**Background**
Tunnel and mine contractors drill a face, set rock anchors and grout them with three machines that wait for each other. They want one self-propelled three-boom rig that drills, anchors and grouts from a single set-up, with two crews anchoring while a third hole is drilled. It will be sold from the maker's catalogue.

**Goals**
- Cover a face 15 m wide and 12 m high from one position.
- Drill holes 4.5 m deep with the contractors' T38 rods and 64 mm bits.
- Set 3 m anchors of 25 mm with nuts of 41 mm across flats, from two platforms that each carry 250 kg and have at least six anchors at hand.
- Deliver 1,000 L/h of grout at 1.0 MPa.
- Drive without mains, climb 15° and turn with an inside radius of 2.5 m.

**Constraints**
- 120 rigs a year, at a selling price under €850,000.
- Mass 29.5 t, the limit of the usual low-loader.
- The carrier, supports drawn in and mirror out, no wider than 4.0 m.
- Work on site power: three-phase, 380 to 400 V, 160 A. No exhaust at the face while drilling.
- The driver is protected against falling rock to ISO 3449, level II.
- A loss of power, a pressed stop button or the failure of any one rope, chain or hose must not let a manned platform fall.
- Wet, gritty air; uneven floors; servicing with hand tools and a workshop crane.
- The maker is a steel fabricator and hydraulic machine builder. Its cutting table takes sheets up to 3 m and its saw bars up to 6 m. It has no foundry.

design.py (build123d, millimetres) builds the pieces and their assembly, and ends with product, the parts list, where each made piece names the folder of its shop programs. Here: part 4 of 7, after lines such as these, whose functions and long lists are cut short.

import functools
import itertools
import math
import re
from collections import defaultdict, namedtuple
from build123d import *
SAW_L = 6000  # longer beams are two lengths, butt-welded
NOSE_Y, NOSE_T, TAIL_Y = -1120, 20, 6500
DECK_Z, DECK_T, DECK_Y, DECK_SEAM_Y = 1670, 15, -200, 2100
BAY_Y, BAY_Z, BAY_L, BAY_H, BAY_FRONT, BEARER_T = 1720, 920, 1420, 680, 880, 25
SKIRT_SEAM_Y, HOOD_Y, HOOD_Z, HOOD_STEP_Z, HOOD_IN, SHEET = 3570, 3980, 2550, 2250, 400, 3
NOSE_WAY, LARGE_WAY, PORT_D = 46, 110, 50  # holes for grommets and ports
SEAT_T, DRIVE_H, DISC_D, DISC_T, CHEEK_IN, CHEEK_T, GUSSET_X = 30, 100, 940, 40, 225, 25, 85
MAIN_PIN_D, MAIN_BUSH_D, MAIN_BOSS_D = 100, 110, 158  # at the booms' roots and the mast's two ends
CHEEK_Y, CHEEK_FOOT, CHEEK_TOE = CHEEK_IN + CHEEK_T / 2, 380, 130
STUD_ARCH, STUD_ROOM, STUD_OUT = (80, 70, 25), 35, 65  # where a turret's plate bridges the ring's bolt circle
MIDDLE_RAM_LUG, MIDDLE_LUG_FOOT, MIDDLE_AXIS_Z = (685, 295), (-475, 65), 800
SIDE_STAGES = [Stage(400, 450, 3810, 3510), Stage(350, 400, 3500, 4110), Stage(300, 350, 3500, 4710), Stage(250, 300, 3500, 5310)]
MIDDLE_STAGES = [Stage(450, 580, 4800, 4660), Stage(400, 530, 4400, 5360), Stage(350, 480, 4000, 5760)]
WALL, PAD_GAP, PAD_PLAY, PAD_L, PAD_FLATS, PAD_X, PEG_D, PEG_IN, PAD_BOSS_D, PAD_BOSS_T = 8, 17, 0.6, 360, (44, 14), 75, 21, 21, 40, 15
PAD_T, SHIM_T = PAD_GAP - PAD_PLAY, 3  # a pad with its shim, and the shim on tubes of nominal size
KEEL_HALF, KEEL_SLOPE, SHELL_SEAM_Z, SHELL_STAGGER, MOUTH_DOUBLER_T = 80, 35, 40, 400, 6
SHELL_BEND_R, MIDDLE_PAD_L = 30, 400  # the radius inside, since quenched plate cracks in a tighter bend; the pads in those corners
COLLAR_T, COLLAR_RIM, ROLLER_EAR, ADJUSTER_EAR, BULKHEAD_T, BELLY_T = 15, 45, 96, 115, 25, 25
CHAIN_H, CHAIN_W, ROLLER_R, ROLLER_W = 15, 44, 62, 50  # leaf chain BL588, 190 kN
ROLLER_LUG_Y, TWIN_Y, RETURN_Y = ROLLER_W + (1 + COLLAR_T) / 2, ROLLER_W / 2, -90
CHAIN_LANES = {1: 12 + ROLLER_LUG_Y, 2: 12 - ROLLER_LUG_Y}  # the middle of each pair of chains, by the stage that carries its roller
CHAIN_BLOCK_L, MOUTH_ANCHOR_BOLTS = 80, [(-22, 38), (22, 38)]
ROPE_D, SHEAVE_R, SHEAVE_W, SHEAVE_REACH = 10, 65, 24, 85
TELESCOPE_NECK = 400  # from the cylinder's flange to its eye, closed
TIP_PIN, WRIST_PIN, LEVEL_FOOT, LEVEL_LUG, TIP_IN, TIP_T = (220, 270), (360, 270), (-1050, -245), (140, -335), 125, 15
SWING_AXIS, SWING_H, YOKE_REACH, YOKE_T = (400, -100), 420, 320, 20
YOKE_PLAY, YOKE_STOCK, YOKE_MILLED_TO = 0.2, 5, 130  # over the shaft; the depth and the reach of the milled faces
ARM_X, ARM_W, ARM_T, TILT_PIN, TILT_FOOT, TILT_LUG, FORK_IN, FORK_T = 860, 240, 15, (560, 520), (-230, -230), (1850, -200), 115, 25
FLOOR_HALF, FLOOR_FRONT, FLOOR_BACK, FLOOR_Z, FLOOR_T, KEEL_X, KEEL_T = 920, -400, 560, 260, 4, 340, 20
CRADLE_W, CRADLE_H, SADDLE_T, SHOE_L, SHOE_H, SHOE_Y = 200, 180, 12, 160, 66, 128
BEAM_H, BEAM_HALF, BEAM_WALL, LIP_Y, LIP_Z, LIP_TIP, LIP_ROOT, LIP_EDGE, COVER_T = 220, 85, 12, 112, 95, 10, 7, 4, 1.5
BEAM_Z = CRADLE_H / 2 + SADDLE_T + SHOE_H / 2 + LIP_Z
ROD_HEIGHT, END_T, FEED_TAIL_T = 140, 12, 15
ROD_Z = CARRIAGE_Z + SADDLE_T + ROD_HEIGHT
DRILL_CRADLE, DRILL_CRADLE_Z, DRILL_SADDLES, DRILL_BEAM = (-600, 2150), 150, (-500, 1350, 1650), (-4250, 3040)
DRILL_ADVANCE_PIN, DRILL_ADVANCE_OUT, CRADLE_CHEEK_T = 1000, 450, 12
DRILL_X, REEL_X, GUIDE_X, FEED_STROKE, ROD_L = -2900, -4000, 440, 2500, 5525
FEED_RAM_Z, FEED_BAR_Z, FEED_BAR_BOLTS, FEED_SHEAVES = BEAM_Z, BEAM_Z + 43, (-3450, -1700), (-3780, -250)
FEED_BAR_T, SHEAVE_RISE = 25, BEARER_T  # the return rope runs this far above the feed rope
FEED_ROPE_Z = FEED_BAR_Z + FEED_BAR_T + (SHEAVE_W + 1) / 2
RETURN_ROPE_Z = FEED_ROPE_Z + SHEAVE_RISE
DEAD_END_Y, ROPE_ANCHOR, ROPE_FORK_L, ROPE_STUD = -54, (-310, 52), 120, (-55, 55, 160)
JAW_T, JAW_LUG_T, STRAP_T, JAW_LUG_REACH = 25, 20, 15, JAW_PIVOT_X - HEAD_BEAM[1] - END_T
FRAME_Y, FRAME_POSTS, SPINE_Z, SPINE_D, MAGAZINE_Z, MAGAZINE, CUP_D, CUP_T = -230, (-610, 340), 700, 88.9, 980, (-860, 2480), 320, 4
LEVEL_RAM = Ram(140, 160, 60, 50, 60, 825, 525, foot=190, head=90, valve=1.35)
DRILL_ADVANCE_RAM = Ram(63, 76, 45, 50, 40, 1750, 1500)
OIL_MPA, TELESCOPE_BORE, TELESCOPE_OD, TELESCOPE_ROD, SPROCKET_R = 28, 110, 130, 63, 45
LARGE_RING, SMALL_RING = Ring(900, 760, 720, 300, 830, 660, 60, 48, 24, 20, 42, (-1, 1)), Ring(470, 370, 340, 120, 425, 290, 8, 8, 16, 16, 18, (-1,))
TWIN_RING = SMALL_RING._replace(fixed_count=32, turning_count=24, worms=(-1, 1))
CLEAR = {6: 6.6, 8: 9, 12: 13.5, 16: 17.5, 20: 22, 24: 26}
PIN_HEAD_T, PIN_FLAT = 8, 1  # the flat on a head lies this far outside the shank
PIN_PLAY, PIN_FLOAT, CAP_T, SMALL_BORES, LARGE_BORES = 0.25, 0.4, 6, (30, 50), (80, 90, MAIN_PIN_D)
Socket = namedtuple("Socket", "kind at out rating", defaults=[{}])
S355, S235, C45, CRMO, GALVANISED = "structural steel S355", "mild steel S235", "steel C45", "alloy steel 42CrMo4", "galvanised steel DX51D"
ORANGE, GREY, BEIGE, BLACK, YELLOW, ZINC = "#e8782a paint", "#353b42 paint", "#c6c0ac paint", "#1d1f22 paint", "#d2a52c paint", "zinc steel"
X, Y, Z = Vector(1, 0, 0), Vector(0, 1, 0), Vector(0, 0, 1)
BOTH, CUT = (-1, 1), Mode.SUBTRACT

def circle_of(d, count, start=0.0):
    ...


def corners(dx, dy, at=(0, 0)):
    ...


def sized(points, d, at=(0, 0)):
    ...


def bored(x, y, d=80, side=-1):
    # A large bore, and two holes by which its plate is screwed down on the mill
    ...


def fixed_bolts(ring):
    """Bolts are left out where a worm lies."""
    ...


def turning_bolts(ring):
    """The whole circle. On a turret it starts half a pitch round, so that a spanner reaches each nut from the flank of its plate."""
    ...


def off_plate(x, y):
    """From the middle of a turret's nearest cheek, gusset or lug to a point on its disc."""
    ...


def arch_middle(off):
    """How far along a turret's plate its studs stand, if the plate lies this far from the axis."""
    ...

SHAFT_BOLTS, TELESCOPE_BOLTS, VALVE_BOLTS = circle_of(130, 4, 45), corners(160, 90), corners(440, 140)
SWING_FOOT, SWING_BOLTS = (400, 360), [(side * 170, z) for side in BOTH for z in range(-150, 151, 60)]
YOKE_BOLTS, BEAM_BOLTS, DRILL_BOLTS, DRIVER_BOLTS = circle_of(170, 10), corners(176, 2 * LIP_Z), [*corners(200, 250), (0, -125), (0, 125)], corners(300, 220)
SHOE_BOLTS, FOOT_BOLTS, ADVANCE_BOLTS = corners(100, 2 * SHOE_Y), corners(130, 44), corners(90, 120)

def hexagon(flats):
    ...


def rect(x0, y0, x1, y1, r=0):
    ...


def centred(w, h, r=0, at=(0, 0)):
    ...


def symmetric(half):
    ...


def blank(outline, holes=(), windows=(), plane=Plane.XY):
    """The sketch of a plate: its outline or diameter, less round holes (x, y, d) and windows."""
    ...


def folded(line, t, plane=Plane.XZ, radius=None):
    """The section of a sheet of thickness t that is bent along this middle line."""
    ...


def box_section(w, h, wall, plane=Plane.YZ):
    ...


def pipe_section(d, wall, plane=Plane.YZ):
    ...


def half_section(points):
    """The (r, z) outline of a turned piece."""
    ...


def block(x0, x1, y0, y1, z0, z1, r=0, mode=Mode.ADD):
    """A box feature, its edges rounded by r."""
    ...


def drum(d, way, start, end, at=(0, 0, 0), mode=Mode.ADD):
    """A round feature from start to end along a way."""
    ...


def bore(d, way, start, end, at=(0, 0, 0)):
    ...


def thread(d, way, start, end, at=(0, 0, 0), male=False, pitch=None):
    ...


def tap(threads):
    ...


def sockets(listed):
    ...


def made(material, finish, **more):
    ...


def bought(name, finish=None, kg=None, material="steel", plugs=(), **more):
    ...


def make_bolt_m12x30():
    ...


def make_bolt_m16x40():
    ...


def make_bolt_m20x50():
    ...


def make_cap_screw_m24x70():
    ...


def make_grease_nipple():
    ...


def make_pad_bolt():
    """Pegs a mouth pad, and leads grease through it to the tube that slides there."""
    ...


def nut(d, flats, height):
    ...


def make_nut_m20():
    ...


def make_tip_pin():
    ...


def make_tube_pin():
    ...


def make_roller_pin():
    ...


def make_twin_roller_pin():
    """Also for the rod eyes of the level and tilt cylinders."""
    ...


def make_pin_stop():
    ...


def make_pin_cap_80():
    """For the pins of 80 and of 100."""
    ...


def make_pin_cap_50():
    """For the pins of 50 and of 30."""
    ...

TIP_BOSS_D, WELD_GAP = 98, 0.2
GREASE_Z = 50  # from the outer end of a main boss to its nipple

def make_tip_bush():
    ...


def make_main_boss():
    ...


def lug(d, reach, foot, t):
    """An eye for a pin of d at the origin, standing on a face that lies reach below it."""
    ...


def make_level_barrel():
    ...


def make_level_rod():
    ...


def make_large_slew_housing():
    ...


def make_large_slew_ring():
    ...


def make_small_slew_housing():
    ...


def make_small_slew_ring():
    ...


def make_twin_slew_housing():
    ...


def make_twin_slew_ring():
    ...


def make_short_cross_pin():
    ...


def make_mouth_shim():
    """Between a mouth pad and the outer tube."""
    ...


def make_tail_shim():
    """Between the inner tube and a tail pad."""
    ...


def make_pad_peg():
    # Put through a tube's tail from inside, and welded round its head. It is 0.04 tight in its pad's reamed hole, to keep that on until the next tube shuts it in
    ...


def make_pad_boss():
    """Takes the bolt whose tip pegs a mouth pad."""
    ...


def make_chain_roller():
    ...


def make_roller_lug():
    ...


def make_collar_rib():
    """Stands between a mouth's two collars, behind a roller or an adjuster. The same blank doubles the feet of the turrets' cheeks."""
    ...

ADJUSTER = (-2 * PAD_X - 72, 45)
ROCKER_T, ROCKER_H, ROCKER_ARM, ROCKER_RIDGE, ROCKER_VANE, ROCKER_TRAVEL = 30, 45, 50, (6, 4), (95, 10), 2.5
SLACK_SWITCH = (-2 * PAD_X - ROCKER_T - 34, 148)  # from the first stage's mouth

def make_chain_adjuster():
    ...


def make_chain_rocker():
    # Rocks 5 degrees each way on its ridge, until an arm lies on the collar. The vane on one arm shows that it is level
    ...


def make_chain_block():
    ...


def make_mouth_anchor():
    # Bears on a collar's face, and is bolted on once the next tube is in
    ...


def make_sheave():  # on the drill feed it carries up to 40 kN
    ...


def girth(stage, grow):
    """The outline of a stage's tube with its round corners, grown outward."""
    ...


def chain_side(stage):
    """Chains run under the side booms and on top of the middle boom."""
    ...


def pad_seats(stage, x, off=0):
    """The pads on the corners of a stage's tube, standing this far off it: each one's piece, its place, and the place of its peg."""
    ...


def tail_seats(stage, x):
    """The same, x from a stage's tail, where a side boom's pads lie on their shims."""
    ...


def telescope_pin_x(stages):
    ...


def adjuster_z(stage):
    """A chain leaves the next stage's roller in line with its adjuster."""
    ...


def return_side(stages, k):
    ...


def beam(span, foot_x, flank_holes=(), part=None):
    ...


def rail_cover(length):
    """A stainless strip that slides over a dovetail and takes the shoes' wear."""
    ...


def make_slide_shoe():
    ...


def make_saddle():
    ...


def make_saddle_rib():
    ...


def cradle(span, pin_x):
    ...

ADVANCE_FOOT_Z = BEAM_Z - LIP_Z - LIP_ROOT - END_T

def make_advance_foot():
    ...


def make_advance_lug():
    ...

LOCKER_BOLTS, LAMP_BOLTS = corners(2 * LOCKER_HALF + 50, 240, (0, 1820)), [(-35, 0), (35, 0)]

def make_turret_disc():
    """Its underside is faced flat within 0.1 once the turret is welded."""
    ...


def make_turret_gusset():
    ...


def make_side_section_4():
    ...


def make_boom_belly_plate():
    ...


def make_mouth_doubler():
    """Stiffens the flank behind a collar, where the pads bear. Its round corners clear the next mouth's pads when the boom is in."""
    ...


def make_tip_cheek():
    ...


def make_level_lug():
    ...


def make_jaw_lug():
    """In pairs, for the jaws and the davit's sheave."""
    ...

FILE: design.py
@made(S355, ORANGE)
def make_middle_boom_lug():
    # Its foot lies behind the pin, clear of the cylinder when the boom is folded
    foot = MIDDLE_RAM_LUG[1] + MIDDLE_STAGES[0].h / 2 - MIDDLE_AXIS_Z
    with BuildPart() as p:
        extrude(blank([(MIDDLE_LUG_FOOT[0], foot), (MIDDLE_LUG_FOOT[1], foot), (0, 0, 85)], bored(0, 0), plane=Plane.XZ), 12.5, both=True)
    return p.part


@made(S355, GREY)
def make_keel_rib():
    # Inside the keel, over each end of the lugs: leads their load to the root cheeks
    stage = MIDDLE_STAGES[0]
    with BuildPart() as p:
        extrude(blank(girth(stage, -WALL - WELD_GAP / 4), windows=[rect(-stage.w, -85, stage.w, stage.h)], plane=Plane.YZ), 10, both=True)
    return p.part


# ---- Pieces: wrist
WRIST_FLANGE_T, WRIST_BOLTS = 20, [(side * 203, z) for side in BOTH for z in range(-150, 211, 60)]


def wrist_flange(hole, window):
    with BuildPart() as p:
        extrude(blank(girth(MIDDLE_STAGES[-1], 55), sized(WRIST_BOLTS, hole), [window], Plane.YZ), WRIST_FLANGE_T)
    return p.part


@made(S355, ORANGE)
def make_boom_flange():
    return wrist_flange(16, centred(330, 300, 15))


@made(S355, ORANGE)
def make_fork_flange():
    return wrist_flange(CLEAR[16], symmetric([(60, -145), (100, -120), (TIP_IN + TIP_T, -120), (TIP_IN + TIP_T, 120), (100, 120), (60, 145)]))


@made(S355, ORANGE)
def make_fork_cheek():
    foot, face = (WRIST_PIN[0] + LEVEL_FOOT[0], WRIST_PIN[1] + LEVEL_FOOT[1]), 2 * WRIST_FLANGE_T
    with BuildPart() as p:
        outline = [(*foot, 60), (0, -119), (face, -119), (face, -180), (100, -180), (*WRIST_PIN, 75), (face, 260), (face, 119), (0, 119)]
        extrude(blank(outline, [(*foot, 50), (*WRIST_PIN, 50)], plane=Plane.XZ), TIP_T / 2, both=True)
    return p.part


SWING_SEAT, SWING_SEAT_T = SWING_AXIS[0] - 150, 25


@made(S355, ORANGE)
def make_wrist_side():
    face = SWING_SEAT - SWING_SEAT_T
    with BuildPart() as p:
        extrude(blank([(0, 0, 85), (160, -270), (face, -270), (face, 75)], [(0, 0, TIP_BOSS_D + WELD_GAP)], plane=Plane.XZ), TIP_T / 2, both=True)
    return p.part


@made(S355, ORANGE)
def make_wrist_face():
    with BuildPart() as p:
        extrude(blank(centred(400, 390, 20), sized(SWING_BOLTS, 20), plane=Plane.YZ), SWING_SEAT_T)
    return p.part


@made(S355, ORANGE)
def make_wrist_lug():
    face = SWING_SEAT - SWING_SEAT_T
    with BuildPart() as p:
        extrude(blank([(face, -60), (face - 60, -60), (*LEVEL_LUG, 50), (face, -300)], [(*LEVEL_LUG, 50)], plane=Plane.XZ), 10, both=True)
    return p.part


SWING_ACTUATOR = "helical hydraulic rotary actuator (swing motor), 180 degrees, 37 kN m at 280 bar, with holding valve and encoder"
SWING_THREADS = [thread(20, Z * side, SWING_H / 2, SWING_H / 2 - 38, (x, y, 0)) for side in BOTH for x, y in YOKE_BOLTS]
SWING_SOCKETS = [Socket("M12 8", (-34, 174, z), (Y - X).normalized()) for z in (15, 95)]


@bought(SWING_ACTUATOR, "#b9b9b4 paint", 110, plugs=SWING_SOCKETS)
def make_swing_housing():
    with BuildPart() as p:
        extrude(blank(centred(*SWING_FOOT, 15), sized(SWING_BOLTS, CLEAR[20]), plane=Plane.YZ.offset(SWING_SEAT - SWING_AXIS[0])), 25)
        drum(280, Z, 12 - SWING_H / 2, SWING_H / 2 - 12)
        block(-130, 0, -90, 90, -120, 120)
        block(-30, 60, -170, 170, -20, 130, 4)  # holding valve, and encoder
        sockets(SWING_SOCKETS)
        bore(220.2, Z, -SWING_H, SWING_H)
        bore(240.2, Z, -20.1, 20.1)
    return p.part


@bought(SWING_ACTUATOR, "steel", 95, threads=SWING_THREADS)
def make_swing_shaft():
    with BuildPart() as p:
        drum(220, Z, -SWING_H / 2, SWING_H / 2)
        drum(240, Z, -20, 20)
        bore(60, Z, -SWING_H / 2, SWING_H / 2)
        tap(SWING_THREADS)
    return p.part


@made(S355, ORANGE)
def make_yoke_plate():
    """Once the yoke is welded, both inner faces are milled in one setting to 0.1 to 0.3 over the measured shaft."""
    outline = [(0, 0, 120), (YOKE_REACH - YOKE_T, -190), (YOKE_REACH - YOKE_T, 190)]
    with BuildPart() as p:
        extrude(blank(outline, [(0, 0, 60), *sized(YOKE_BOLTS, CLEAR[20])], plane=Plane.XY.offset(-YOKE_STOCK)), YOKE_T + YOKE_STOCK)
        block(-YOKE_REACH, YOKE_MILLED_TO, -YOKE_REACH, YOKE_REACH, -YOKE_STOCK, 0, mode=CUT)
    return p.part


@made(S355, ORANGE)
def make_yoke_face():
    with BuildPart() as p:
        extrude(blank(centred(540, 560, 40), [(0, 0, SMALL_RING.bore), *sized([(y, x) for x, y in fixed_bolts(TWIN_RING)], 16)], plane=Plane.YZ), YOKE_T)
    return p.part


@made(S355, GREY)
def make_roll_tube():
    with BuildPart() as p:
        extrude(pipe_section(220, 12), ARM_X - ARM_W / 2 - 20)
    return p.part


ARM_TOP, ARM_RAKE, HUB_COVER_BOLTS = TILT_PIN[1] - FORK_IN - FORK_T, 31, circle_of(240, 4, 45)


@made(S355, ORANGE)
def make_roll_arm_plate():
    with BuildPart() as p:
        outline = [(0, 0, 178), (TILT_PIN[0] + 290, ARM_TOP - 20), (TILT_PIN[0] + 290, ARM_TOP), (TILT_PIN[0] - 225, ARM_TOP)]
        extrude(blank(outline, [(0, 0, 170), *sized(HUB_COVER_BOLTS, 8)], plane=Plane.YZ), ARM_T)
    return p.part


@made(S355, ORANGE)
def make_roll_hub():
    with BuildPart() as p:
        extrude(pipe_section(CUP_D, 10), ARM_W - 2 * ARM_T)
        bore(50, Y, 0, CUP_D, (ARM_W / 2 - ARM_T, 0, 0))  # cable way
    return p.part


@made(S235, ORANGE)
def make_hub_cover():
    with BuildPart() as p:
        extrude(blank(280, sized(HUB_COVER_BOLTS, CLEAR[8])), 6)
    return p.part


FORK_BACK, FORK_BOX = TILT_FOOT[0] - 85, (160, 120)


@made(S355, ORANGE)
def make_tilt_fork_plate():
    with BuildPart() as p:
        outline = [(FORK_BACK - 30, -300), (-160, -300), (230, -135), (230, 100), (200, 130), (FORK_BACK - 30, 130)]
        extrude(blank(outline, [(0, 0, 50), (*TILT_FOOT, 50)], plane=Plane.XZ), FORK_T / 2, both=True)
    return p.part


@made(S355, ORANGE)
def make_tilt_fork_box():
    # Ties the fork's plates together between the cradle and the cylinder, so that the outer one can't twist away
    with BuildPart() as p:
        extrude(box_section(*FORK_BOX, 12, Plane.XZ), FORK_IN, both=True)
    return p.part


# ---- Pieces: drill feed
@made(S355, ORANGE)
def make_drill_cradle():
    return cradle(DRILL_CRADLE, DRILL_ADVANCE_PIN)


@made(S235, ORANGE)
def make_cradle_cap():
    with BuildPart() as p:
        extrude(blank(centred(CRADLE_W - 8, CRADLE_H - 8, 12), plane=Plane.YZ), 4)
    return p.part


@made(S355, ORANGE)
def make_cradle_cheek():
    with BuildPart() as p:
        extrude(blank([(0, 0, 85), (900, 130, 20), (900, 195, 20), (-330, 195, 20), (-330, 110, 20)], [(0, 0, TIP_BOSS_D + WELD_GAP)], plane=Plane.XZ),
                CRADLE_CHEEK_T / 2, both=True)
    return p.part


@made(S355, ORANGE)
def make_tilt_lug():
    return lug(50, DRILL_CRADLE_Z - CRADLE_H / 2 - TILT_LUG[1], 380, 20)


DRILL_FOOT_X, FEED_PORT_X = DRILL_ADVANCE_PIN - DRILL_ADVANCE_RAM.closed - DRILL_ADVANCE_OUT, DRILL_BEAM[0] + 32


@made("aluminium 6061-T6", "aluminium")
def make_drill_beam():
    return beam(DRILL_BEAM, DRILL_FOOT_X, part=(DRILL_BEAM[1] - SAW_L, DRILL_BEAM[1]))


@made("aluminium 6061-T6", "aluminium")
def make_drill_beam_tail():
    return beam(DRILL_BEAM, DRILL_FOOT_X, [(FEED_PORT_X, FEED_RAM_Z - BEAM_Z, 32)], (DRILL_BEAM[0], DRILL_BEAM[1] - SAW_L))


@made("stainless steel 304", "stainless steel")
def make_drill_rail_cover():  # three to a rail
    return rail_cover((DRILL_BEAM[1] - DRILL_BEAM[0]) / 3)


GUIDE_BORE, FOOT_REACH = 90, 370


@made(S355, ORANGE)
def make_beam_tail_plate():
    holes = [(0, FEED_RAM_Z - BEAM_Z, CLEAR[20]), (DEAD_END_Y, FEED_ROPE_Z - BEAM_Z, CLEAR[20]), *sized(BEAM_BOLTS, CLEAR[8])]
    with BuildPart() as p:
        extrude(blank(rect(-125, -110, 125, 260, 20), holes, plane=Plane.YZ), FEED_TAIL_T)
    return p.part


@made(S355, ORANGE)
def make_beam_bumper():
    with BuildPart() as p:
        extrude(folded([(0, -115), (-310, -115), (-310, 0)], 6, Plane.XY), 65, both=True)
    return p.part


@made(S355, ORANGE)
def make_beam_nose_plate():
    holes = [(DEAD_END_Y, RETURN_ROPE_Z - BEAM_Z, CLEAR[20]), *sized(BEAM_BOLTS, CLEAR[8])]
    with BuildPart() as p:
        extrude(blank(rect(-170, -110, 170, 200, 20), holes, plane=Plane.YZ), END_T)
    return p.part


@made(S355, ORANGE)
def make_foot_gusset():
    notch = [(x, RETURN_ROPE_Z - BEAM_Z, 32) for x in (-10, 65)]  # for the return rope's nut and its spanner
    with BuildPart() as p:
        extrude(blank([(0, -100), (FOOT_REACH, -60), (FOOT_REACH, 200), (0, 190)], [(FOOT_REACH / 2, 60, 110)], [notch], Plane.XZ), 5, both=True)
    return p.part


@made(S355, ORANGE)
def make_front_guide():
    rod = ROD_Z - BEAM_Z
    with BuildPart() as p:
        extrude(blank([(0, 30, 125), (0, rod, 80)], [*bored(0, rod, GUIDE_BORE), (0, 30, CLEAR[20])], plane=Plane.YZ), 20)
    return p.part


@bought("rubber feed foot 230 x 150, steel core tapped M20", "#3c4448 rubber", 8, "rubber NR", threads=[thread(20, X, 0, 40)])
def make_feed_foot():
    with BuildPart() as p:
        drum(230, X, 0, 150)
        fillet(p.edges().sort_by(Axis.X)[-1], 20)
        block(130, 150, -12, 12, -120, 120, mode=CUT)
        bore(20, X, 0, 40)
    return p.part


@made("acetal (POM)", "black plastic")
def make_guide_bush():
    """Driven into its plate, behind which a barb springs out."""
    r = GUIDE_BORE / 2 + 0.05
    with BuildPart() as p:
        revolve(half_section([(31, -27), (r - 1, -27), (r + 0.5, -21), (r + 0.5, -20.2), (r, -20.2), (r, 0), (r + 12, 0), (r + 12, 14), (r + 11, 15), (33, 15),
                              (29, 11), (29, -25)]), Axis.Z)
    return p.part


@made(S355, ORANGE)
def make_middle_guide():
    with BuildPart() as p:
        extrude(blank([(-105, -ROD_HEIGHT), (105, -ROD_HEIGHT), (0, 0, 80)], bored(0, 0, GUIDE_BORE), plane=Plane.YZ), 20)
    return p.part


FEED_RAM = f"hydraulic feed cylinder 50/40 x {FEED_STROKE}, fed through its rod, with two pads"
FEED_BARREL_THREADS = [thread(16, Z, FEED_BAR_Z - FEED_RAM_Z, 26, (x + dx, 0, 0)) for x in FEED_BAR_BOLTS for dx in (-25, 25)]


@bought(FEED_RAM, BLACK, 26, threads=FEED_BARREL_THREADS)
def make_feed_barrel():
    start = DRILL_BEAM[0] + 60
    with BuildPart() as p:
        drum(63, X, start, start + FEED_STROKE + 140)
        for x in FEED_BAR_BOLTS:
            block(x - 45, x + 45, -18, 18, 20, FEED_BAR_Z - FEED_RAM_Z)
        bore(50, X, start + 50, start + FEED_STROKE + 100)
        bore(40.1, X, start, start + 50)
        tap(FEED_BARREL_THREADS)
    return p.part


@bought(FEED_RAM, "chrome", 23, threads=[thread(20, X, DRILL_BEAM[0], DRILL_BEAM[0] + 45)])
def make_feed_rod():
    end = DRILL_BEAM[0] + FEED_STROKE + 160
    with BuildPart() as p:
        drum(40, X, DRILL_BEAM[0], end)
        drum(49.9, X, end - 50, end)
        block(DRILL_BEAM[0], DRILL_BEAM[0] + 55, -30, 30, -25, 25)
        drum(26, Y, 30, 60, (FEED_PORT_X, 0, 0))
        bore(20, X, DRILL_BEAM[0], DRILL_BEAM[0] + 45)
    return p.part


STRAP_PADS = (120, 235)


@made(S355, GREY)
def make_feed_bar():
    # Rides on the cylinder's barrel, and carries both sheaves, the hose reel and the middle guide
    with BuildPart() as p:
        block(REEL_X - 60, GUIDE_X + 60, -40, 40, 0, FEED_BAR_T)
        for x, d in zip(FEED_SHEAVES, (46, 30)):  # the raised sheave's pin has its head in the bar
            bore(d, Z, 0, FEED_BAR_T, (x, 0, 0))
        for t in FEED_BARREL_THREADS:
            bore(CLEAR[16], Z, 0, FEED_BAR_T, (t["to"][0], 0, 0))
    return p.part


@bought("swaged stud terminal M20 for a rope of 10", ZINC, 0.5, threads=[thread(20, X, ROPE_STUD[1], ROPE_STUD[0], male=True)])
def make_rope_stud():
    # Its two nuts set the rope to 10 kN, and take up 35 of stretch
    start, shoulder, end = ROPE_STUD
    with BuildPart() as p:
        drum(20, X, start, shoulder)
        extrude(blank(hexagon(22), plane=Plane.YZ.offset(shoulder)), 15)
        drum(18, X, shoulder, end)
    return p.part


FORK_HALF, FORK_SLOT = 15, 6.5


@bought("swaged fork terminal for a rope of 10, one jaw tapped M12", ZINC, 0.3, threads=[thread(12, Y, FORK_SLOT, FORK_HALF)])
def make_rope_fork():
    with BuildPart() as p:
        block(-18, 40, -FORK_HALF, FORK_HALF, -12, 12, 2)
        drum(18, X, 40, ROPE_FORK_L)
        block(-18, 24, -FORK_SLOT, FORK_SLOT, -12, 12, mode=CUT)
        bore(12, Y, -FORK_HALF, FORK_HALF)
    return p.part


REEL_R, REEL_H = 170, 230


@bought("hose reel for six hoses, 400 mm, on a stub axle for welding", BLACK, 21)
def make_hose_reel():
    with BuildPart() as p:
        revolve(half_section([(0, 0), (40, 0), (40, 55), (REEL_R + 30, 55), (REEL_R + 30, 62), (REEL_R - 18, 66), (REEL_R - 18, REEL_H - 11),
                              (REEL_R + 30, REEL_H - 7), (REEL_R + 30, REEL_H), (0, REEL_H)]), Axis.Z)
    return p.part


DRILL_SHOES = (-270, 270)


@made(S355, ORANGE)
def make_drill_carriage():
    with BuildPart() as p:
        holes = [hole for x in DRILL_SHOES for hole in sized(SHOE_BOLTS, CLEAR[12], (x, 0))]
        extrude(blank(centred(760, 310, 15), holes + sized(DRILL_BOLTS, 12)), SADDLE_T)
    return p.part


ROCK_DRILL = "hydraulic rock drill 22 kW with rotation motor 1000 N m, T38 shank"
DRILL_NOSE, SHANK_END, T38 = 680, 920, dict(d=38, pitch=15.6)


@bought(ROCK_DRILL, "#2a2e33 paint", 205)
def make_rock_drill():
    with BuildPart() as p:
        extrude(blank(centred(280, 300, 15), sized(DRILL_BOLTS, CLEAR[12]), plane=Plane.XY.offset(-ROD_HEIGHT)), 18)
        block(-420, 200, -95, 95, -124, 85, 20)  # cylinder and back head
        block(200, 440, -125, 125, -115, 150, 40)  # gear housing
        drum(150, X, 440, DRILL_NOSE - 60)  # flushing head
        drum(110, X, 440, DRILL_NOSE)
        drum(115, X, -60, 240, (0, 0, 110))  # rotation motor
        drum(140, Y, -150, 150, (-270, 0, 0))  # accumulators
        bore(45.1, X, 480, DRILL_NOSE)
        bore(64.2, X, 479.9, 540.1)
    return p.part


@bought(ROCK_DRILL, "steel", 6.8, threads=[thread(way=X, start=SHANK_END, end=SHANK_END + 90, **T38)])
def make_drill_shank():
    """With a female T38 end for the rod."""
    with BuildPart() as p:
        drum(64, X, 480, 540)
        drum(45, X, 480, SHANK_END)
        drum(55, X, SHANK_END - 90, SHANK_END + 90)
        bore(38, X, SHANK_END, SHANK_END + 90)
    return p.part


@bought(f"drill rod T38, round 39, {ROD_L} long", "blackened steel", 45,
        threads=[thread(way=X, start=a, end=b, male=True, **T38) for a, b in ((90, 0), (ROD_L - 90, ROD_L))])
def make_drill_rod():
    with BuildPart() as p:
        drum(38, X, 0, ROD_L)
        drum(39, X, 110, ROD_L - 110)
        bore(14, X, 0, ROD_L)
    return p.part


@bought("button bit 64 mm, T38", "steel", 1.9, threads=[thread(way=X, start=-85, end=0, **T38)])
def make_drill_bit():
    with BuildPart() as p:
        drum(54, X, -85, 10)
        drum(64, X, 10, 40)
        for y, z in circle_of(44, 6):
            drum(11, X, 40, 46, (0, y, z))
        bore(38, X, -85, 0)
        bore(10, X, 0, 40)
    return p.part


# ---- Pieces: sensors, head modules and what holds the cables
CLEAT_H, CLEAT_L, BAR_T = 30, 60, 12


@made(S235, ORANGE)
def make_cable_cleat():
    """Angle 60 x 30 x 3, with a hole for the tie."""
    with BuildPart() as p:
        extrude(blank([(0, 0), (CLEAT_L, 0), (CLEAT_L, SHEET), (SHEET, SHEET), (SHEET, CLEAT_H), (0, CLEAT_H)], plane=Plane.YZ), CLEAT_L / 2, both=True)
        bore(13, Y, 0, SHEET, Z * 17)
    return p.part

def grommet(d, t):
    r = d / 2
    with BuildPart() as p:
        revolve(half_section([(r - 4, -3), (r + 4, -3), (r + 4, 0), (r, 0), (r, t), (r + 4, t), (r + 4, t + 3), (r - 4, t + 3)]), Axis.Z)
    return p.part


@bought(f"rubber grommet for a hole of {NOSE_WAY} in a plate of {NOSE_T}", "black rubber", 0.02, "rubber NBR")
def make_nose_grommet():
    return grommet(NOSE_WAY, NOSE_T)


@bought(f"rubber grommet for a hole of {LARGE_WAY} in a plate of {DECK_T}", "black rubber", 0.045, "rubber NBR")
def make_large_grommet():
    return grommet(LARGE_WAY, DECK_T)


@bought(f"rubber grommet for a hole of {LARGE_WAY} in a plate of {FLOOR_T}", "black rubber", 0.025, "rubber NBR")
def make_floor_grommet():
    return grommet(LARGE_WAY, FLOOR_T)


HANGER_DROP, HANGER_BORE = 220, 180


@made(S235, ORANGE)
def make_hose_hanger():
    with BuildPart() as p:
        extrude(blank(rect(-20, -HANGER_DROP, 20, 0), plane=Plane.YZ), 4, both=True)
        drum(HANGER_BORE + 30, X, -4, 4, (0, 0, -HANGER_DROP))
        bore(HANGER_BORE, X, -4, 4, (0, 0, -HANGER_DROP))
    return p.part


@made(S235, ORANGE)
def make_tapped_bar():
    with BuildPart() as p:
        extrude(blank(centred(110, 40, 5), sized(LAMP_BOLTS, 8)), BAR_T)
    return p.part


@made(S235, ORANGE)
def make_valve_bearer():
    with BuildPart() as p:
        extrude(blank(centred(50, 200, 5), [(0, y, 12) for _, y in VALVE_BOLTS[:2]]), BEARER_T)
    return p.part


def sensor_flange():
    extrude(blank(centred(96, 40, 8), sized(LAMP_BOLTS, CLEAR[8])), 9)


SENSOR_SOCKETS = [Socket("M12 8", (0, side * 30, 22), Y * side) for side in BOTH]
REEL_SOCKETS, REEL_OUTLET, ANCHOR_EYE = [SENSOR_SOCKETS[0], Socket("M12 8", (0, 309, 22), Y)], (110, 165, 60), (0, -26, 120)


@bought("two-axis inclinometer, CAN, 24 V 1 W, IP67", BLACK, 0.25, "aluminium", SENSOR_SOCKETS)
def make_inclinometer():
    with BuildPart() as p:
        sensor_flange()
        block(-20, 20, -26, 26, 0, 36, 3)
        sockets(SENSOR_SOCKETS)
    return p.part


@bought("inductive slack-chain switch, closed from 4 to 12 mm, 24 V 0.5 W, IP67", BLACK, 0.3, "aluminium", SENSOR_SOCKETS[:1])
def make_slack_switch():
    with BuildPart() as p:
        sensor_flange()
        block(-20, 20, -26, 26, 0, 65, 3)
        sockets(SENSOR_SOCKETS[:1])
    return p.part


@bought("spring cable reel with 10 m of 2x2.5+6x0.25 cable, slip ring, switch input, and the boom's length and angle sensors, CAN, 24 V 2 W", BLACK, 10,
        "aluminium", REEL_SOCKETS)
def make_cable_reel():
    """At full stroke it pays out 7.2 m on a side boom, and 7.4 m on the middle boom."""
    with BuildPart() as p:
        sensor_flange()
        block(-20, 20, -26, 60, 0, 36, 3)
        drum(280, Z, 0, 90, (0, REEL_OUTLET[1], 0))
        extrude(blank(290, [(0, 0, 2 * REEL_OUTLET[0] - 10)], plane=Plane((0, REEL_OUTLET[1], 44))), 42, mode=CUT)
        sockets(REEL_SOCKETS)
    return p.part


@bought("cable anchor with strain relief and M12 socket", BLACK, 0.5, "aluminium", SENSOR_SOCKETS[1:])
def make_cable_anchor():
    with BuildPart() as p:
        sensor_flange()
        block(-20, 20, -26, 26, 0, ANCHOR_EYE[2] + 15, 3)
        sockets(SENSOR_SOCKETS[1:])
    return p.part


MODULE_W, MODULE_D, MODULE_H, MODULE_WALL, MODULE_EAR_X = 220, 180, 56, 4, 130
BOARD_W, BOARD_D, BOARD_T, BOARD_AT = 160, 80, 1.6, (0, 30, 22)
BOARD_SCREWS, LID_BOLTS = [*corners(BOARD_W - 12, BOARD_D - 12), (0, 6 - BOARD_D / 2)], corners(MODULE_W - 20, MODULE_D - 20)
GLAND_X, GLAND_Z, GLAND_L = {"J1": -49, "J2": -16, "J3": 17, "J4": 50}, 28, 26
PLUG_Y = 9.5 - BOARD_D / 2
PLUG_PEGS = [(GLAND_X[ref] + dx, PLUG_Y - 4.32) for ref, offsets in (("J1", (-9.86, 9.86)), ("J2", (-2.36, 2.36)), ("J3", (0,)), ("J4", (0,)))
             for dx in offsets]  # Micro-Fit 43045
MODULE_THREADS = [*(thread(4, -Z, 0, 10, Vector(BOARD_AT) + (x, y)) for x, y in BOARD_SCREWS), *(thread(6, -Z, 0, 14, (x, y, MODULE_H)) for x, y in LID_BOLTS),
                  *(thread(20, Y, 0, MODULE_WALL, (x, -MODULE_D / 2, GLAND_Z), pitch=1.5) for x in GLAND_X.values())]
ENCLOSURE = "die-cast enclosure 220 x 180 x 60 with gasket, IP66, four entries M20"


@bought(ENCLOSURE, "#8d9094 paint", 1.1, "aluminium", threads=MODULE_THREADS)
def make_module_box():
    with BuildPart() as p:
        extrude(blank(centred(MODULE_W, MODULE_D, 10)), MODULE_H)
        extrude(blank(centred(MODULE_W - 2 * MODULE_WALL, MODULE_D - 2 * MODULE_WALL, 6), plane=Plane.XY.offset(MODULE_WALL)), MODULE_H, mode=CUT)
        for side in BOTH:
            ear = (side * MODULE_EAR_X, 0)
            extrude(blank(centred(44, 100, 1, ear), sized([(y, x) for x, y in LAMP_BOLTS], CLEAR[8], ear)), 9)
        for x, y in LID_BOLTS:
            drum(18, Z, 0, MODULE_H, (x, y, 0))
        for x, y in BOARD_SCREWS:
            drum(9, -Z, 0, BOARD_AT[2], Vector(BOARD_AT) + (x, y))
        tap(MODULE_THREADS)
    return p.part


@bought("lid of " + ENCLOSURE, "#8d9094 paint", 0.42, "aluminium")
def make_module_lid():
    with BuildPart() as p:
        extrude(blank(centred(MODULE_W, MODULE_D, 10), sized(LID_BOLTS, CLEAR[6])), MODULE_WALL)
    return p.part


@made("FR4", "green plastic")
def make_valve_driver_board():
    with BuildPart() as p:
        extrude(blank(centred(BOARD_W, BOARD_D), sized(BOARD_SCREWS, 4.3) + sized(PLUG_PEGS, 3)), BOARD_T)
    return p.part


@bought("ISO4762 M4x8")
def make_board_screw():
    with BuildPart() as p:
        drum(7, Z, 0, 4)
        drum(4, Z, -8, 0)
        extrude(blank(hexagon(3), plane=Plane.XY.offset(4)), -2.2, mode=CUT)
    return p.part


GLAND_GRIP = 8.7


@bought(f"cable gland M20 x 1.5, IP68, seal for a cable of {GLAND_GRIP}", "black plastic", 0.012, "PA6", threads=[thread(20, Z, 0, -8, male=True, pitch=1.5)])
def make_trunk_gland():
    with BuildPart() as p:
        extrude(blank(hexagon(24)), 5)
        drum(23, Z, 5, GLAND_L)
        fillet(p.edges().sort_by(Axis.Z)[-1], 4)
        drum(20, Z, -8, 0)
        bore(GLAND_GRIP + 0.1, Z, -8, GLAND_L)
    return p.part


STOP_SOCKETS, PANEL_HOLE = [Socket("M12 4", (0, 0, -40), -Z)], 22.5


@bought("emergency stop button 22 mm, 40 mm head, 2 NC, 24 V 2 A, sealed, with M12 socket", "#c0281e plastic", 0.05, "PA6", STOP_SOCKETS,
        threads=[thread(22, Z, 0, -14, male=True, pitch=1.5)])
def make_stop_button():
    with BuildPart() as p:
        drum(40, Z, 20, 39)
        fillet(p.edges().sort_by(Axis.Z)[-1], 9)
        drum(18, Z, -36, 20)
        drum(29.5, Z, 0, 11)
        drum(22, Z, -14, 0)
        sockets(STOP_SOCKETS)
    return p.part


@bought("panel nut M22 x 1.5", ZINC, 0.009, threads=[thread(22, Z, 0, 4.5, pitch=1.5)])
def make_panel_nut():
    return nut(22, 27, 4.5)


@made(S235, YELLOW)
def make_stop_plate():
    with BuildPart() as p:
        extrude(blank([(50, -45), (50, 45), (-35, 35, 10), (-35, -35, 10)], [(0, 0, PANEL_HOLE)]), -SHEET)
    return p.part


# ---- Putting it together
PLACES, BODIES = defaultdict(list), defaultdict(list, carrier=[])
JOINS, JOINTS, LOOPS, COUPLES, STOPS, DRIVES, CABLES, TOOLS, HARNESSES, CARRIES = ([] for _ in range(10))


def xz(point, y=0.0):
    return Vector(point[0], y, point[1])


def raised(angle):
    return Rot(0, -angle, 0)


def facing(at, z, x=None):
    """A place whose z points this way."""
    return Plane(at, x or (Y if abs(z.X) > 0.9 else X), z).location


def pair(y, at=(0, 0)):
    return [Pos(xz(at, side * y)) for side in BOTH]


@functools.cache
def bounds(make):
    return make().bounding_box()


@functools.cache
def turned_over(make):
    """The piece's own plane of symmetry, about which it is turned over to serve on the other side: its axis, and where it lies."""
    off = make().center(CenterOf.MASS) - bounds(make).center()
    axis = next((k for k in (1, 2, 0) if abs(tuple(off)[k]) < 1e-3), None)
    return (1, 0) if axis is None else (axis, tuple(bounds(make).center())[axis])


Fitted = namedtuple("Fitted", "name make place")


def boxes_meet(a, b):
    """Whether the box round copy b reaches into that of a."""
    own, other, seen = bounds(a.make), bounds(b.make), Plane(a.place.inverse() * b.place)
    spans = zip(*(seen.from_local_coords(corner) for corner in itertools.product(*zip(other.min, other.max))))
    return all(min(span) < high + WELD_GAP and low - WELD_GAP < max(span) for span, low, high in zip(spans, own.min, own.max))


class Link:
    """What is built aside as one group, in its own frame. With hand -1 it is the mirror image, on the right of the rig."""

    def __init__(self, name, frame=Location(), hand=1, body=None):
        self.name, self.frame, self.hand, self.body = name, frame, hand, body or name
        self.steps, self.fitted = [], []

    def next(self, name, place=Location()):
        return Link(name, self.frame * place, self.hand)

    def aside(self, name, place=Location()):
        return Link(name, self.frame * place, self.hand, self.body)

    def seen(self, place=Location(), hand=1, body=None):
        """The same group from another frame."""
        view = Link(self.name, self.frame * place, self.hand * hand, body or self.body)
        view.steps, view.fitted = self.steps, self.fitted
        return view

    def point(self, at=(0, 0, 0)):
        p = (self.frame * Pos(Vector(at))).position
        return Vector(self.hand * p.X, p.Y, p.Z)

    def points(self, *spots):
        return [self.point(at) for at in spots]

    def way(self, way):
        return (self.point(way) - self.point()).normalized()

    def copy(self, make, place=Location()):
        own, axes, origin = self.seen(place), [X, Y, Z], Vector()
        if self.hand < 0:
            k, middle = turned_over(make)
            origin, axes[k] = axes[k] * 2 * middle, -axes[k]
        PLACES[make.title].append(Plane(own.point(origin), own.way(axes[0]), own.way(axes[2])).location)
        name = f"{make.title}-{len(PLACES[make.title])}"
        BODIES[self.body].append(name)
        return name

    def step(self, names, way, travel):
        self.steps.append({"put": names, "from": self.way(way), "travel": round(travel)} if self.steps else {"put": names})

    def reroute(self, *moves):
        """Gives the last step a way of several moves, from its place outward."""
        self.steps[-1] = {"put": self.steps[-1]["put"], "path": [self.way(move) * move.length for move in moves]}

    def put(self, make, places=Location(), way=Z, to=(), how="weld", travel=60):
        """Copies of a piece come in from one way, and are joined to those of the pieces in `to` that they touch."""
        names = []
        for place in places if isinstance(places, list) else [places]:
            names.append(name := self.copy(make, place))
            new = Fitted(name, make, PLACES[make.title][-1])
            near = [old for old in self.fitted if old.make in to and boxes_meet(old, new) and boxes_meet(new, old)]
            if len(near) > 1:
                near = near[:1] if how == "press" else [old for old in near if (new.place * make()).distance(old.place * old.make()) < WELD_GAP]
            JOINS.extend([name, old.name, how] for old in near)
            self.fitted.append(new)
            self.step([name], way or Plane(place).z_dir, travel)
        return names

    def bolt(self, make, seat, pattern=((0, 0),), aside=None):
        """Bolts or nuts that bear on the plane `seat`; where there is no room over them, they are brought in from `aside`."""
        face = self.seen(seat)
        for x, y in pattern:
            face.step([face.copy(make, Pos(x, y))], Z, bounds(make).size.Z)
            if aside:
                self.reroute(Plane(seat).z_dir * (18 - bounds(make).min.Z), aside)

    def pin(self, make, at, way=Y, stop=None, flat=-X, aside=None):
        """A pin centred on `at`, its head toward `way`, with cap and bolt at the other end. `stop`: the group and the piece on which its stop is welded."""
        length, d = bounds(make).max.Z, round(bounds(make).size.Y) - 14
        own = self.seen(facing(Vector(at) + way * (length - PIN_FLOAT) / 2, -way, flat))
        if stop:
            pin_stop(on(stop[0], own), d, *stop[1:])
        own.put(make, way=-Z, travel=length + 10)
        if aside:
            self.reroute(way * (length + 2), aside)
        own.put(make_pin_cap_80 if d > 50 else make_pin_cap_50, Pos(0, 0, length), travel=15)
        own.bolt(make_bolt_m12x30, Pos(0, 0, length + CAP_T))

    def take(self, group, way=Z, travel=300):
        self.step(["@" + group.name], way, travel)
        GROUPS["@" + group.name] = group.steps
        self.fitted += group.fitted

    def joint(self, name, kind, on, axis, span=None, at=(0, 0, 0), **more):
        axis = self.way(axis) * (self.hand if kind == "hinge" else 1)
        JOINTS.append({"name": name, "type": kind, "on": on.body, "moves": self.body, "at": self.point(at), "axis": axis,
                       **({"range": list(span)} if span else {}), **more})
        return name

    def via(self, at, way):
        return [self.body, self.point(at), self.way(Vector(way))]

    def course(self, *spots):
        return [(self.body, at) for at in self.points(*spots)]


GROUPS = {}


def within(steps):
    """The copies and groups that these steps bring, each group after what it holds."""
    return [name for step in steps for put in step["put"] for name in (*within(GROUPS.get(put, ())), put)]


def drive(joint, by, rated, speed, **more):
    """Relief valves open a fifth over the working pressure; load valves and spring brakes hold. A cylinder is rated pushing, unless its rod is named."""
    DRIVES.append({"joint": joint, "by": by, "rated": round(rated), "peak": round(1.2 * rated), "speed": speed, "brake": True, **more})


def thrust(bore_d, rod_d=0):
    return OIL_MPA * math.pi * (bore_d ** 2 - rod_d ** 2) / 4


def rope(*through, d=ROPE_D):
    CABLES.append({"d": d, "finish": "blackened steel", "through": list(through)})


def hose(d, *courses):
    stops = list(itertools.chain(*courses))
    legs = [(b - a).normalized() for (_, a), (_, b) in zip(stops, stops[1:])]
    CABLES.append({"d": d, "finish": "black rubber", "through": [[*stop, (before + after).normalized()]
            for stop, before, after in zip(stops, legs[:1] + legs, legs + legs[-1:])]})


def port(make, *spots, number=None):
    """Where a hose ends on a bought unit, in the unit's own frame: on its last copy, unless another is named."""
    number = number or len(PLACES[make.title])
    body = next(body for body, names in BODIES.items() if f"{make.title}-{number}" in names)
    return Link(body, PLACES[make.title][number - 1]).course(*spots)


def unit(link, seat, fixed, moving, body, way=Z, travel=150, shift=Location()):
    """The two parts of a bought drive go in together."""
    own = link.seen(seat)
    names = [own.copy(fixed), own.seen(body=body).copy(moving, shift)]
    own.step(names, way, travel)
    return names


def stroke_ends(joint, span, by):
    STOPS.extend({"joint": joint, "at": end, "between": by} for end in span)


def swinging_ram(group, name, barrel, rod, base, foot, moved, eye, axis=Y, way=Z, travel=300):
    """A cylinder between a pin of `base` and a pin of `moved`, fitted as a step of `group`."""
    a, b, across = base.point(foot), moved.point(eye), base.way(axis) * base.hand
    along = (b - a).normalized()
    outer = Link(f"{name} barrel", facing(a, along.cross(across), along))
    inner = outer.next(f"{name} rod", Pos((b - a).length, 0, 0))
    outer.steps = group.steps
    outer.joint(f"{name} foot", "hinge", base, Y)
    inner.joint(f"{name} stroke", "slide", outer, X)
    LOOPS.append({"between": [inner.body, moved.body], "at": b, "axis": across})
    return unit(outer, Location(), barrel, rod, inner.body, way, travel, Pos((b - a).length, 0, 0))


def slew_drive(link, seat, ring, body, turn):
    *parts, bolt = {LARGE_RING: (make_large_slew_housing, make_large_slew_ring, make_cap_screw_m24x70),
                    SMALL_RING: (make_small_slew_housing, make_small_slew_ring, make_bolt_m16x40),
                    TWIN_RING: (make_twin_slew_housing, make_twin_slew_ring, make_bolt_m16x40)}[ring]
    names = unit(link, seat, *parts, body, shift=Rot(0, 0, turn))
    link.bolt(bolt, seat * Pos(0, 0, ring.flange_t), fixed_bolts(ring))
    return names


def bosses(link, boss, half, to):
    for side in BOTH:
        link.put(boss, facing(Y * (side * half), Y * -side), Y * side, to, travel=100)


def bushes(link, make, boss, half):
    for side in BOTH:
        seat = facing(Y * (side * half), Y * -side)
        link.put(make, seat, Y * side, [boss], "press", 100)
        if boss is make_main_boss:
            link.bolt(make_grease_nipple, seat * facing((-MAIN_BOSS_D / 2, 0, GREASE_Z), -X))


def pin_stop(head, d, *to):
    head.put(make_pin_stop, Pos(d / 2 + PIN_FLAT + 0.5, 0, 0), -Z, to, travel=15)


def cross_pin(link, centre, way, into, make=make_short_cross_pin):
    name, = link.put(make, facing(centre, way), way, travel=80)
    JOINS.append([name, into, "press"])


def fork_lugs(link, centre, out, across, to, width=JAW_T):
    link.put(make_jaw_lug, [facing(centre + across * (side * (width + 1 + JAW_LUG_T) / 2), out, across.cross(out)) for side in BOTH], out, [to])


def sheave(link, centre, across, way):
    link.put(make_sheave, facing(centre - across * SHEAVE_W / 2, across), way, travel=120)


def round_sheave(link, centre, out, first, r=SHEAVE_R):
    """A rope's half turn: it arrives heading `out` on the side `first`."""
    return [link.via(centre + first * r, out), link.via(centre + out * r, -first), link.via(centre - first * r, -out)]


def stage_links(boom, stages, axis_z, out):
    first = boom.seen(Pos(stages[0].mouth, 0, axis_z))
    return [first, *(boom.next(f"{boom.name} stage {k + 1}", Pos(s.mouth + k * out, 0, axis_z)) for k, s in enumerate(stages) if k)]


def roller_lugs(link, count, centre, out, to):
    half, way = (count * ROLLER_W + 1 + COLLAR_T) / 2, Y * math.copysign(1, centre.Y)
    link.put(make_roller_lug, [facing(centre + Y * (side * half), Y, out) for side in BOTH], out, [to])
    pin_stop(link.seen(facing(centre + way * (half + COLLAR_T / 2), -way, -out)), 50, make_roller_lug)


def rollers(link, lanes, pin, centre, out):
    for n, y in enumerate(lanes, 1):
        wheel = link.aside(f"{link.name} {'front' if out.X > 0 else 'rear'} roller {n}", facing(centre + Y * (y - ROLLER_W / 2), Y))
        wheel.put(make_chain_roller)
        wheel.put(make_tip_bush, to=[make_chain_roller], how="press")
        link.take(wheel, out, 130)
    link.pin(pin, centre, Y * math.copysign(1, centre.Y), flat=-out)


def anchor_bolt(link, at, make=make_chain_adjuster, gap=0):
    """Goes in along -x, with the nut that stays in front already on it."""
    bolt, length = link.aside(f"{make.title.lower()} {len(PLACES[make.title]) + 1}", Pos(at)), -bounds(make).min.X
    bolt.put(make)
    bolt.put(make_nut_m20, facing(X * gap, X), -X, travel=length + 50)
    link.take(bolt, X, length + 30)


def adjuster(link, at, grip, make=make_chain_adjuster):
    """Sets the tension of a chain or rope; its two nuts lock it on what it passes through."""
    anchor_bolt(link, at, make)
    link.put(make_nut_m20, facing(at - X * grip, -X), -X, travel=2 - bounds(make).min.X - grip)


def equalised_pair(link, at):
    """Two chains of a platform boom hang on one rocker behind the collars, each by a nut and a lock nut. The front nuts stand off, so that it can rock."""
    seat, back = link.seen(Pos(at)), X * (-2 * PAD_X - ROCKER_T)
    seat.put(make_chain_rocker, facing(back, X, Z * -math.copysign(1, at.Y)), -Z, travel=90)
    for lane in (Y * -TWIN_Y, Y * TWIN_Y):
        anchor_bolt(seat, lane, gap=ROCKER_TRAVEL)
        for nut_at in (back, back - X * bounds(make_nut_m20).size.Z):
            seat.put(make_nut_m20, facing(lane + nut_at, -X), -X, travel=nut_at.X - ADJUSTER[0] + 2)


def telescope(name, links, stages, tubes, collars, bulkheads, barrel, rod, pin, out, stroke):
    """Fits out the welded tubes and slides them together. The cylinder moves the second stage; leaf chains move each further one as far again.

    Two chains draw a stage out, and a third draws it in. On a side boom at 60 degrees the third stage's pair takes 44 kN of weight, and 78 kN
    with the head pressed against the roof. A rocker shares that out, 39 kN on a chain of 190; if one breaks, the other holds and a switch stops the work.
    At full reach the greased pads take 90 kN of the 179 with which the cylinder pulls.
    """
    side, last, manned, front_rollers = chain_side(stages[0]), len(stages) - 1, stages is SIDE_STAGES, {}
    pad_l = PAD_L if manned else MIDDLE_PAD_L
    for k, (link, stage) in enumerate(zip(links, stages)):
        tail = -stage.length - BULKHEAD_T
        for flank in BOTH if 0 < k < len(SIDE_STAGES) - 1 else ():
            link.put(make_mouth_doubler, Pos(-2 * PAD_X * (k < last) - 210, flank * (stage.w + MOUTH_DOUBLER_T) / 2, 14 * (side > 0)), Y * flank, tubes[k])
        if k < last:
            link.put(collars[k], [Pos(-2 * PAD_X, 0, 0), Pos(-COLLAR_T, 0, 0)], X, tubes[k], travel=200)
            ribs = [CHAIN_LANES[k + 1]] if manned and k + 1 < last else []  # behind the rocker's ridge
            ribs += sorted({CHAIN_LANES[n] + flank * ROLLER_LUG_Y for n in (k, k + 1) if 0 < n < last for flank in BOTH})
            link.put(make_collar_rib, [facing((0, y, side * stage.h / 2), Z * side) for y in ribs], None, [collars[k]], travel=130)
            link.put(make_pad_boss, [peg * Pos(0, 0, PAD_GAP + WALL) for *_, peg in pad_seats(stages[k + 1], -PAD_X, PAD_PLAY)], None, tubes[k])
        if k:
            for *_, peg in tail_seats(stage, PAD_X):
                link.put(make_pad_peg, peg, -Plane(peg).z_dir, tubes[k])
                link.reroute(Plane(peg).z_dir * -22, X * -150)
            link.put(bulkheads[k - 1], Pos(tail, 0, 0), -X, tubes[k])
        if k > 1:
            link.put(make_chain_block, [Pos(30 - stage.length, front.Y + flank * TWIN_Y, side * (stage.h + CHAIN_H) / 2) for flank in BOTH], Z * side, tubes[k])
            link.put(make_chain_block, facing((tail, RETURN_Y, rear.Z - back * ROLLER_R), Z, -X), -X, [bulkheads[k - 1]])
        if 0 < k < last:
            back = return_side(stages, k)
            front = front_rollers[k] = Vector(SHEAVE_REACH, CHAIN_LANES[k], adjuster_z(stages[k - 1]) - side * ROLLER_R)
            rear = Vector(tail - SHEAVE_REACH, RETURN_Y, back * (stage.h / 2 + PAD_GAP / 2 - ROLLER_R))
            roller_lugs(link, 2, front, X, collars[k])
            roller_lugs(link, 1, rear, -X, bulkheads[k - 1])
            rollers(link, [0], make_roller_pin, rear, -X)
            outer, inner, end = links[k - 1], links[k + 1], -stages[k + 1].length
            for y in (front.Y - TWIN_Y, front.Y + TWIN_Y):
                rope(outer.via((ADJUSTER[1] + 40, y, front.Z + side * ROLLER_R), X), *round_sheave(link, Vector(front.X, y, front.Z), X, Z * side, ROLLER_R),
                     inner.via((end + 30 + CHAIN_BLOCK_L, y, front.Z - side * ROLLER_R), -X), d=CHAIN_H)
            rope(outer.via((bounds(make_mouth_anchor).min.X, RETURN_Y, rear.Z + back * ROLLER_R), -X), *round_sheave(link, rear, -X, Z * back, ROLLER_R),
                 inner.via((end - BULKHEAD_T - CHAIN_BLOCK_L, RETURN_Y, rear.Z - back * ROLLER_R), X), d=CHAIN_H)
        if k == 1:
            by = unit(link, Pos(tail, 0, 0), barrel, rod, links[0].body, -X, stroke + 150, Pos(-TELESCOPE_NECK - out, 0, 0))
            link.bolt(make_bolt_m20x50, facing((tail - 25, 0, 0), -X), TELESCOPE_BOLTS)
        for make, place, _ in tail_seats(stage, pad_l / 2) if k else ():
            if manned:
                link.put(make_tail_shim, place * Pos(0, -SHIM_T, -SHIM_T), None)
            link.put(make, place, None, [make_pad_peg], "press", 60)
    if manned:  # once the preheated tube has its collars and has cooled
        sensor(links[0], make_slack_switch, (*SLACK_SWITCH, -stages[0].h / 2 - BELLY_T), -Z, X, make_boom_belly_plate)
    for k in range(last, 0, -1):
        outer = links[k - 1]
        outer.take(links[k], X, stages[k].length + 800)
        for make, place, peg in pad_seats(stages[k], -PAD_X, PAD_PLAY):
            for layer, off in [(make, 0), *[(make_mouth_shim, PAD_T - SHIM_T)] * manned]:
                outer.put(layer, Pos(PAD_X - pad_l / 2, 0, 0) * place * Pos(0, off, off), X, travel=pad_l + 20)
            outer.bolt(make_pad_bolt, peg * Pos(0, 0, PAD_GAP + WALL + PAD_BOSS_T))
        if k > 1:
            rollers(outer, [-TWIN_Y, TWIN_Y], make_twin_roller_pin, front_rollers[k - 1], X)
        if k < last:
            lane = Vector(0, CHAIN_LANES[k], adjuster_z(stages[k - 1]))
            if manned:
                equalised_pair(outer, lane)
            else:
                for flank in BOTH:
                    adjuster(outer, lane + Y * (flank * TWIN_Y), 2 * PAD_X)
            back = return_side(stages, k)
            anchor = outer.seen(facing((0, RETURN_Y, back * (stages[k].h + PAD_GAP) / 2), Z * back))
            anchor.put(make_mouth_anchor, way=X)
            anchor.bolt(make_bolt_m16x40, facing((bounds(make_mouth_anchor).max.X, 0, 0), X), MOUTH_ANCHOR_BOLTS)
    links[0].pin(pin, (telescope_pin_x(stages) - stages[0].mouth, 0, 0), -Y)
    span = (-out, stroke - out)
    drive(links[1].joint(name, "slide", links[0], X, span), by[::-1], thrust(TELESCOPE_BORE, TELESCOPE_ROD), 150 / last)
    stroke_ends(name, span, by)
    for k in range(2, last + 1):
        COUPLES.append({"follows": links[k].joint(f"{name} {k + 1}", "slide", links[k - 1], X, span), "drive": name, "ratio": 1, "cable": True})


def saddles(link, spots, tube):
    for x in spots:
        link.put(make_saddle, Pos(x, 0, CRADLE_H / 2), Z, [tube])
        for side in BOTH:
            link.put(make_saddle_rib, Pos(x, 0, 0) * Rot(0, 0, 90 - 90 * side), Y * side, [tube, make_saddle])


def shoes(link, x, top):
    """Two shoes are pushed on the beam's upper or lower rails, and bolted to the plate that lies there."""
    own = link.seen(Pos(x, 0, BEAM_Z) * Rot(180 * top, 0, 0) * Pos(0, 0, -LIP_Z))
    for side in BOTH:
        own.put(make_slide_shoe, Rot(0, 0, 90 - 90 * side), Y * side, travel=25)
    own.bolt(make_bolt_m12x30, facing((0, 0, -SHOE_H / 2 - SADDLE_T), -Z), SHOE_BOLTS)

def railed_beam(link, lengths, cover, span, foot_x):
    """A beam with its rail covers, and the bracket that the advance cylinder pushes."""
    for make in lengths:
        link.put(make, Pos(0, 0, BEAM_Z), -X, lengths)
    length = bounds(cover).size.X
    for k, turn, z in itertools.product(range(round((span[1] - span[0]) / length)), (0, 180), (-LIP_Z, LIP_Z)):
        link.put(cover, Pos(span[0] + (k + 0.5) * length, 0, BEAM_Z + z) * Rot(0, 0, turn), X, travel=span[1] - span[0] - k * length + 20)
    bracket = link.aside(f"{link.name} bracket", Pos(foot_x, 0, 0))
    bracket.put(make_advance_foot, Pos(0, 0, ADVANCE_FOOT_Z))
    bracket.put(make_advance_lug, [place * Rot(180, 0, 0) for place in pair(30.5)], -Z, [make_advance_foot])
    link.take(bracket, -Z, 50)
    link.bolt(make_bolt_m12x30, facing((foot_x, 0, ADVANCE_FOOT_Z), -Z), ADVANCE_BOLTS)


def advance(name, cradle_link, beam_link, spots, barrel, rod, ram, pin_x, out, way, force):
    """Lays the beam in its cradle, with the cylinder inside the cradle pointing along `way`; a reducing valve sets its force."""
    seat = facing((pin_x, 0, 0), Z, X * way)
    by = unit(cradle_link, seat, barrel, rod, beam_link.body, X, ram.closed + 100, Pos(ram.closed + out, 0, 0))
    cradle_link.pin(make_tube_pin, (pin_x, 0, 0), -Y)
    cradle_link.take(beam_link, Z)
    for x in spots:
        shoes(cradle_link, x, top=False)
    cradle_link.seen(body=beam_link.body).pin(make_roller_pin, (pin_x + way * (ram.closed + out), 0, 0))
    span = sorted((-way * out, way * (ram.stroke - out)))
    drive(beam_link.joint(name, "slide", cradle_link, X, span), by, force, 150)
    stroke_ends(name, span, by)


def turret(link, cheek):
    link.put(make_turret_disc, Pos(0, 0, -DISC_T))
    link.put(cheek, pair(CHEEK_Y), Z, [make_turret_disc])
    for turn, side, face in itertools.product((0, 180), BOTH, BOTH):  # doublers on heel and toe give back the section that the arches take
        at = Pos(arch_middle(CHEEK_Y) + STUD_ARCH[0] / 2, side * CHEEK_Y + face * (CHEEK_T + COLLAR_T) / 2, 0)
        low = turn == 0 and face != side  # inside the toe it lies on its long edge, under the way of the cylinder's pin
        lie = Pos(-COLLAR_T, 0, 0) * Rot(0, 0, 180) if low else Pos(0, 0, -COLLAR_T) * Rot(0, 90, 0)
        link.seen(Rot(0, 0, turn)).put(make_collar_rib, at * lie, Y * face, [make_turret_disc, cheek], travel=30)
    for x, side in itertools.product((-GUSSET_X, GUSSET_X), BOTH):
        link.put(make_turret_gusset, Pos(x, side * (CHEEK_IN + CHEEK_T), 0) * Rot(0, 0, 90 - 90 * side), Y * side, [make_turret_disc, cheek])


def mount_turret(rig, link, name, span, turn=0):
    own = rig.seen(link.frame, link.hand)
    by = slew_drive(own, Pos(0, 0, -DISC_T - DRIVE_H) * Rot(0, 0, -turn), LARGE_RING, link.body, turn)
    own.take(link)
    turning, lift = own.seen(body=link.body), STUD_OUT - DISC_T + 2
    for at in sorted(turning_bolts(LARGE_RING), key=lambda at: round(off_plate(*at).length)):  # the nuts under the arches go on first, from the side
        turning.put(make_nut_m20, Pos(*at), travel=lift)
        if off_plate(*at).length < STUD_ROOM:
            turning.reroute(Z * lift, off_plate(*at).normalized() * 40)
    drive(link.joint(name, "hinge", rig, Z, span), by, 80000, 5)


def tip_joint(rig, name, tip, link, pin_at, foot_pin, angle, group=None):
    """Hangs a gooseneck or wrist on a boom's tip, with the cylinder that lies inside the last section."""
    foot = xz(pin_at) + xz(LEVEL_FOOT)
    by = swinging_ram(group or rig, name, make_level_barrel, make_level_rod, tip, foot, link, xz(LEVEL_LUG), way=X, travel=1200)
    on(group or rig, tip).pin(foot_pin, foot, -Y, (group or tip, make_fork_cheek, make_side_section_4))
    if group:
        on(rig, tip).take(group, X, 1000)
        on(rig, tip).bolt(make_bolt_m16x40, facing((2 * WRIST_FLANGE_T, 0, 0), X), WRIST_BOLTS)
    on(rig, tip).take(link, X, 500)
    on(rig, tip).pin(make_tip_pin, xz(pin_at), -Y, (group or tip, make_fork_cheek, make_tip_cheek))
    on(rig, link).pin(make_twin_roller_pin, xz(LEVEL_LUG), -Y, (link, make_wrist_lug, make_level_lug))
    drive(link.joint(name, "hinge", tip, -Y, (-60 - angle, 30 - angle)), by, thrust(LEVEL_RAM.bore) * 0.225, 5)  # at its shortest lever


def on(group, link):
    """Further steps of `group`, in the frame and body of `link`."""
    view = link.seen()
    view.steps, view.fitted = group.steps, group.fitted
    return view
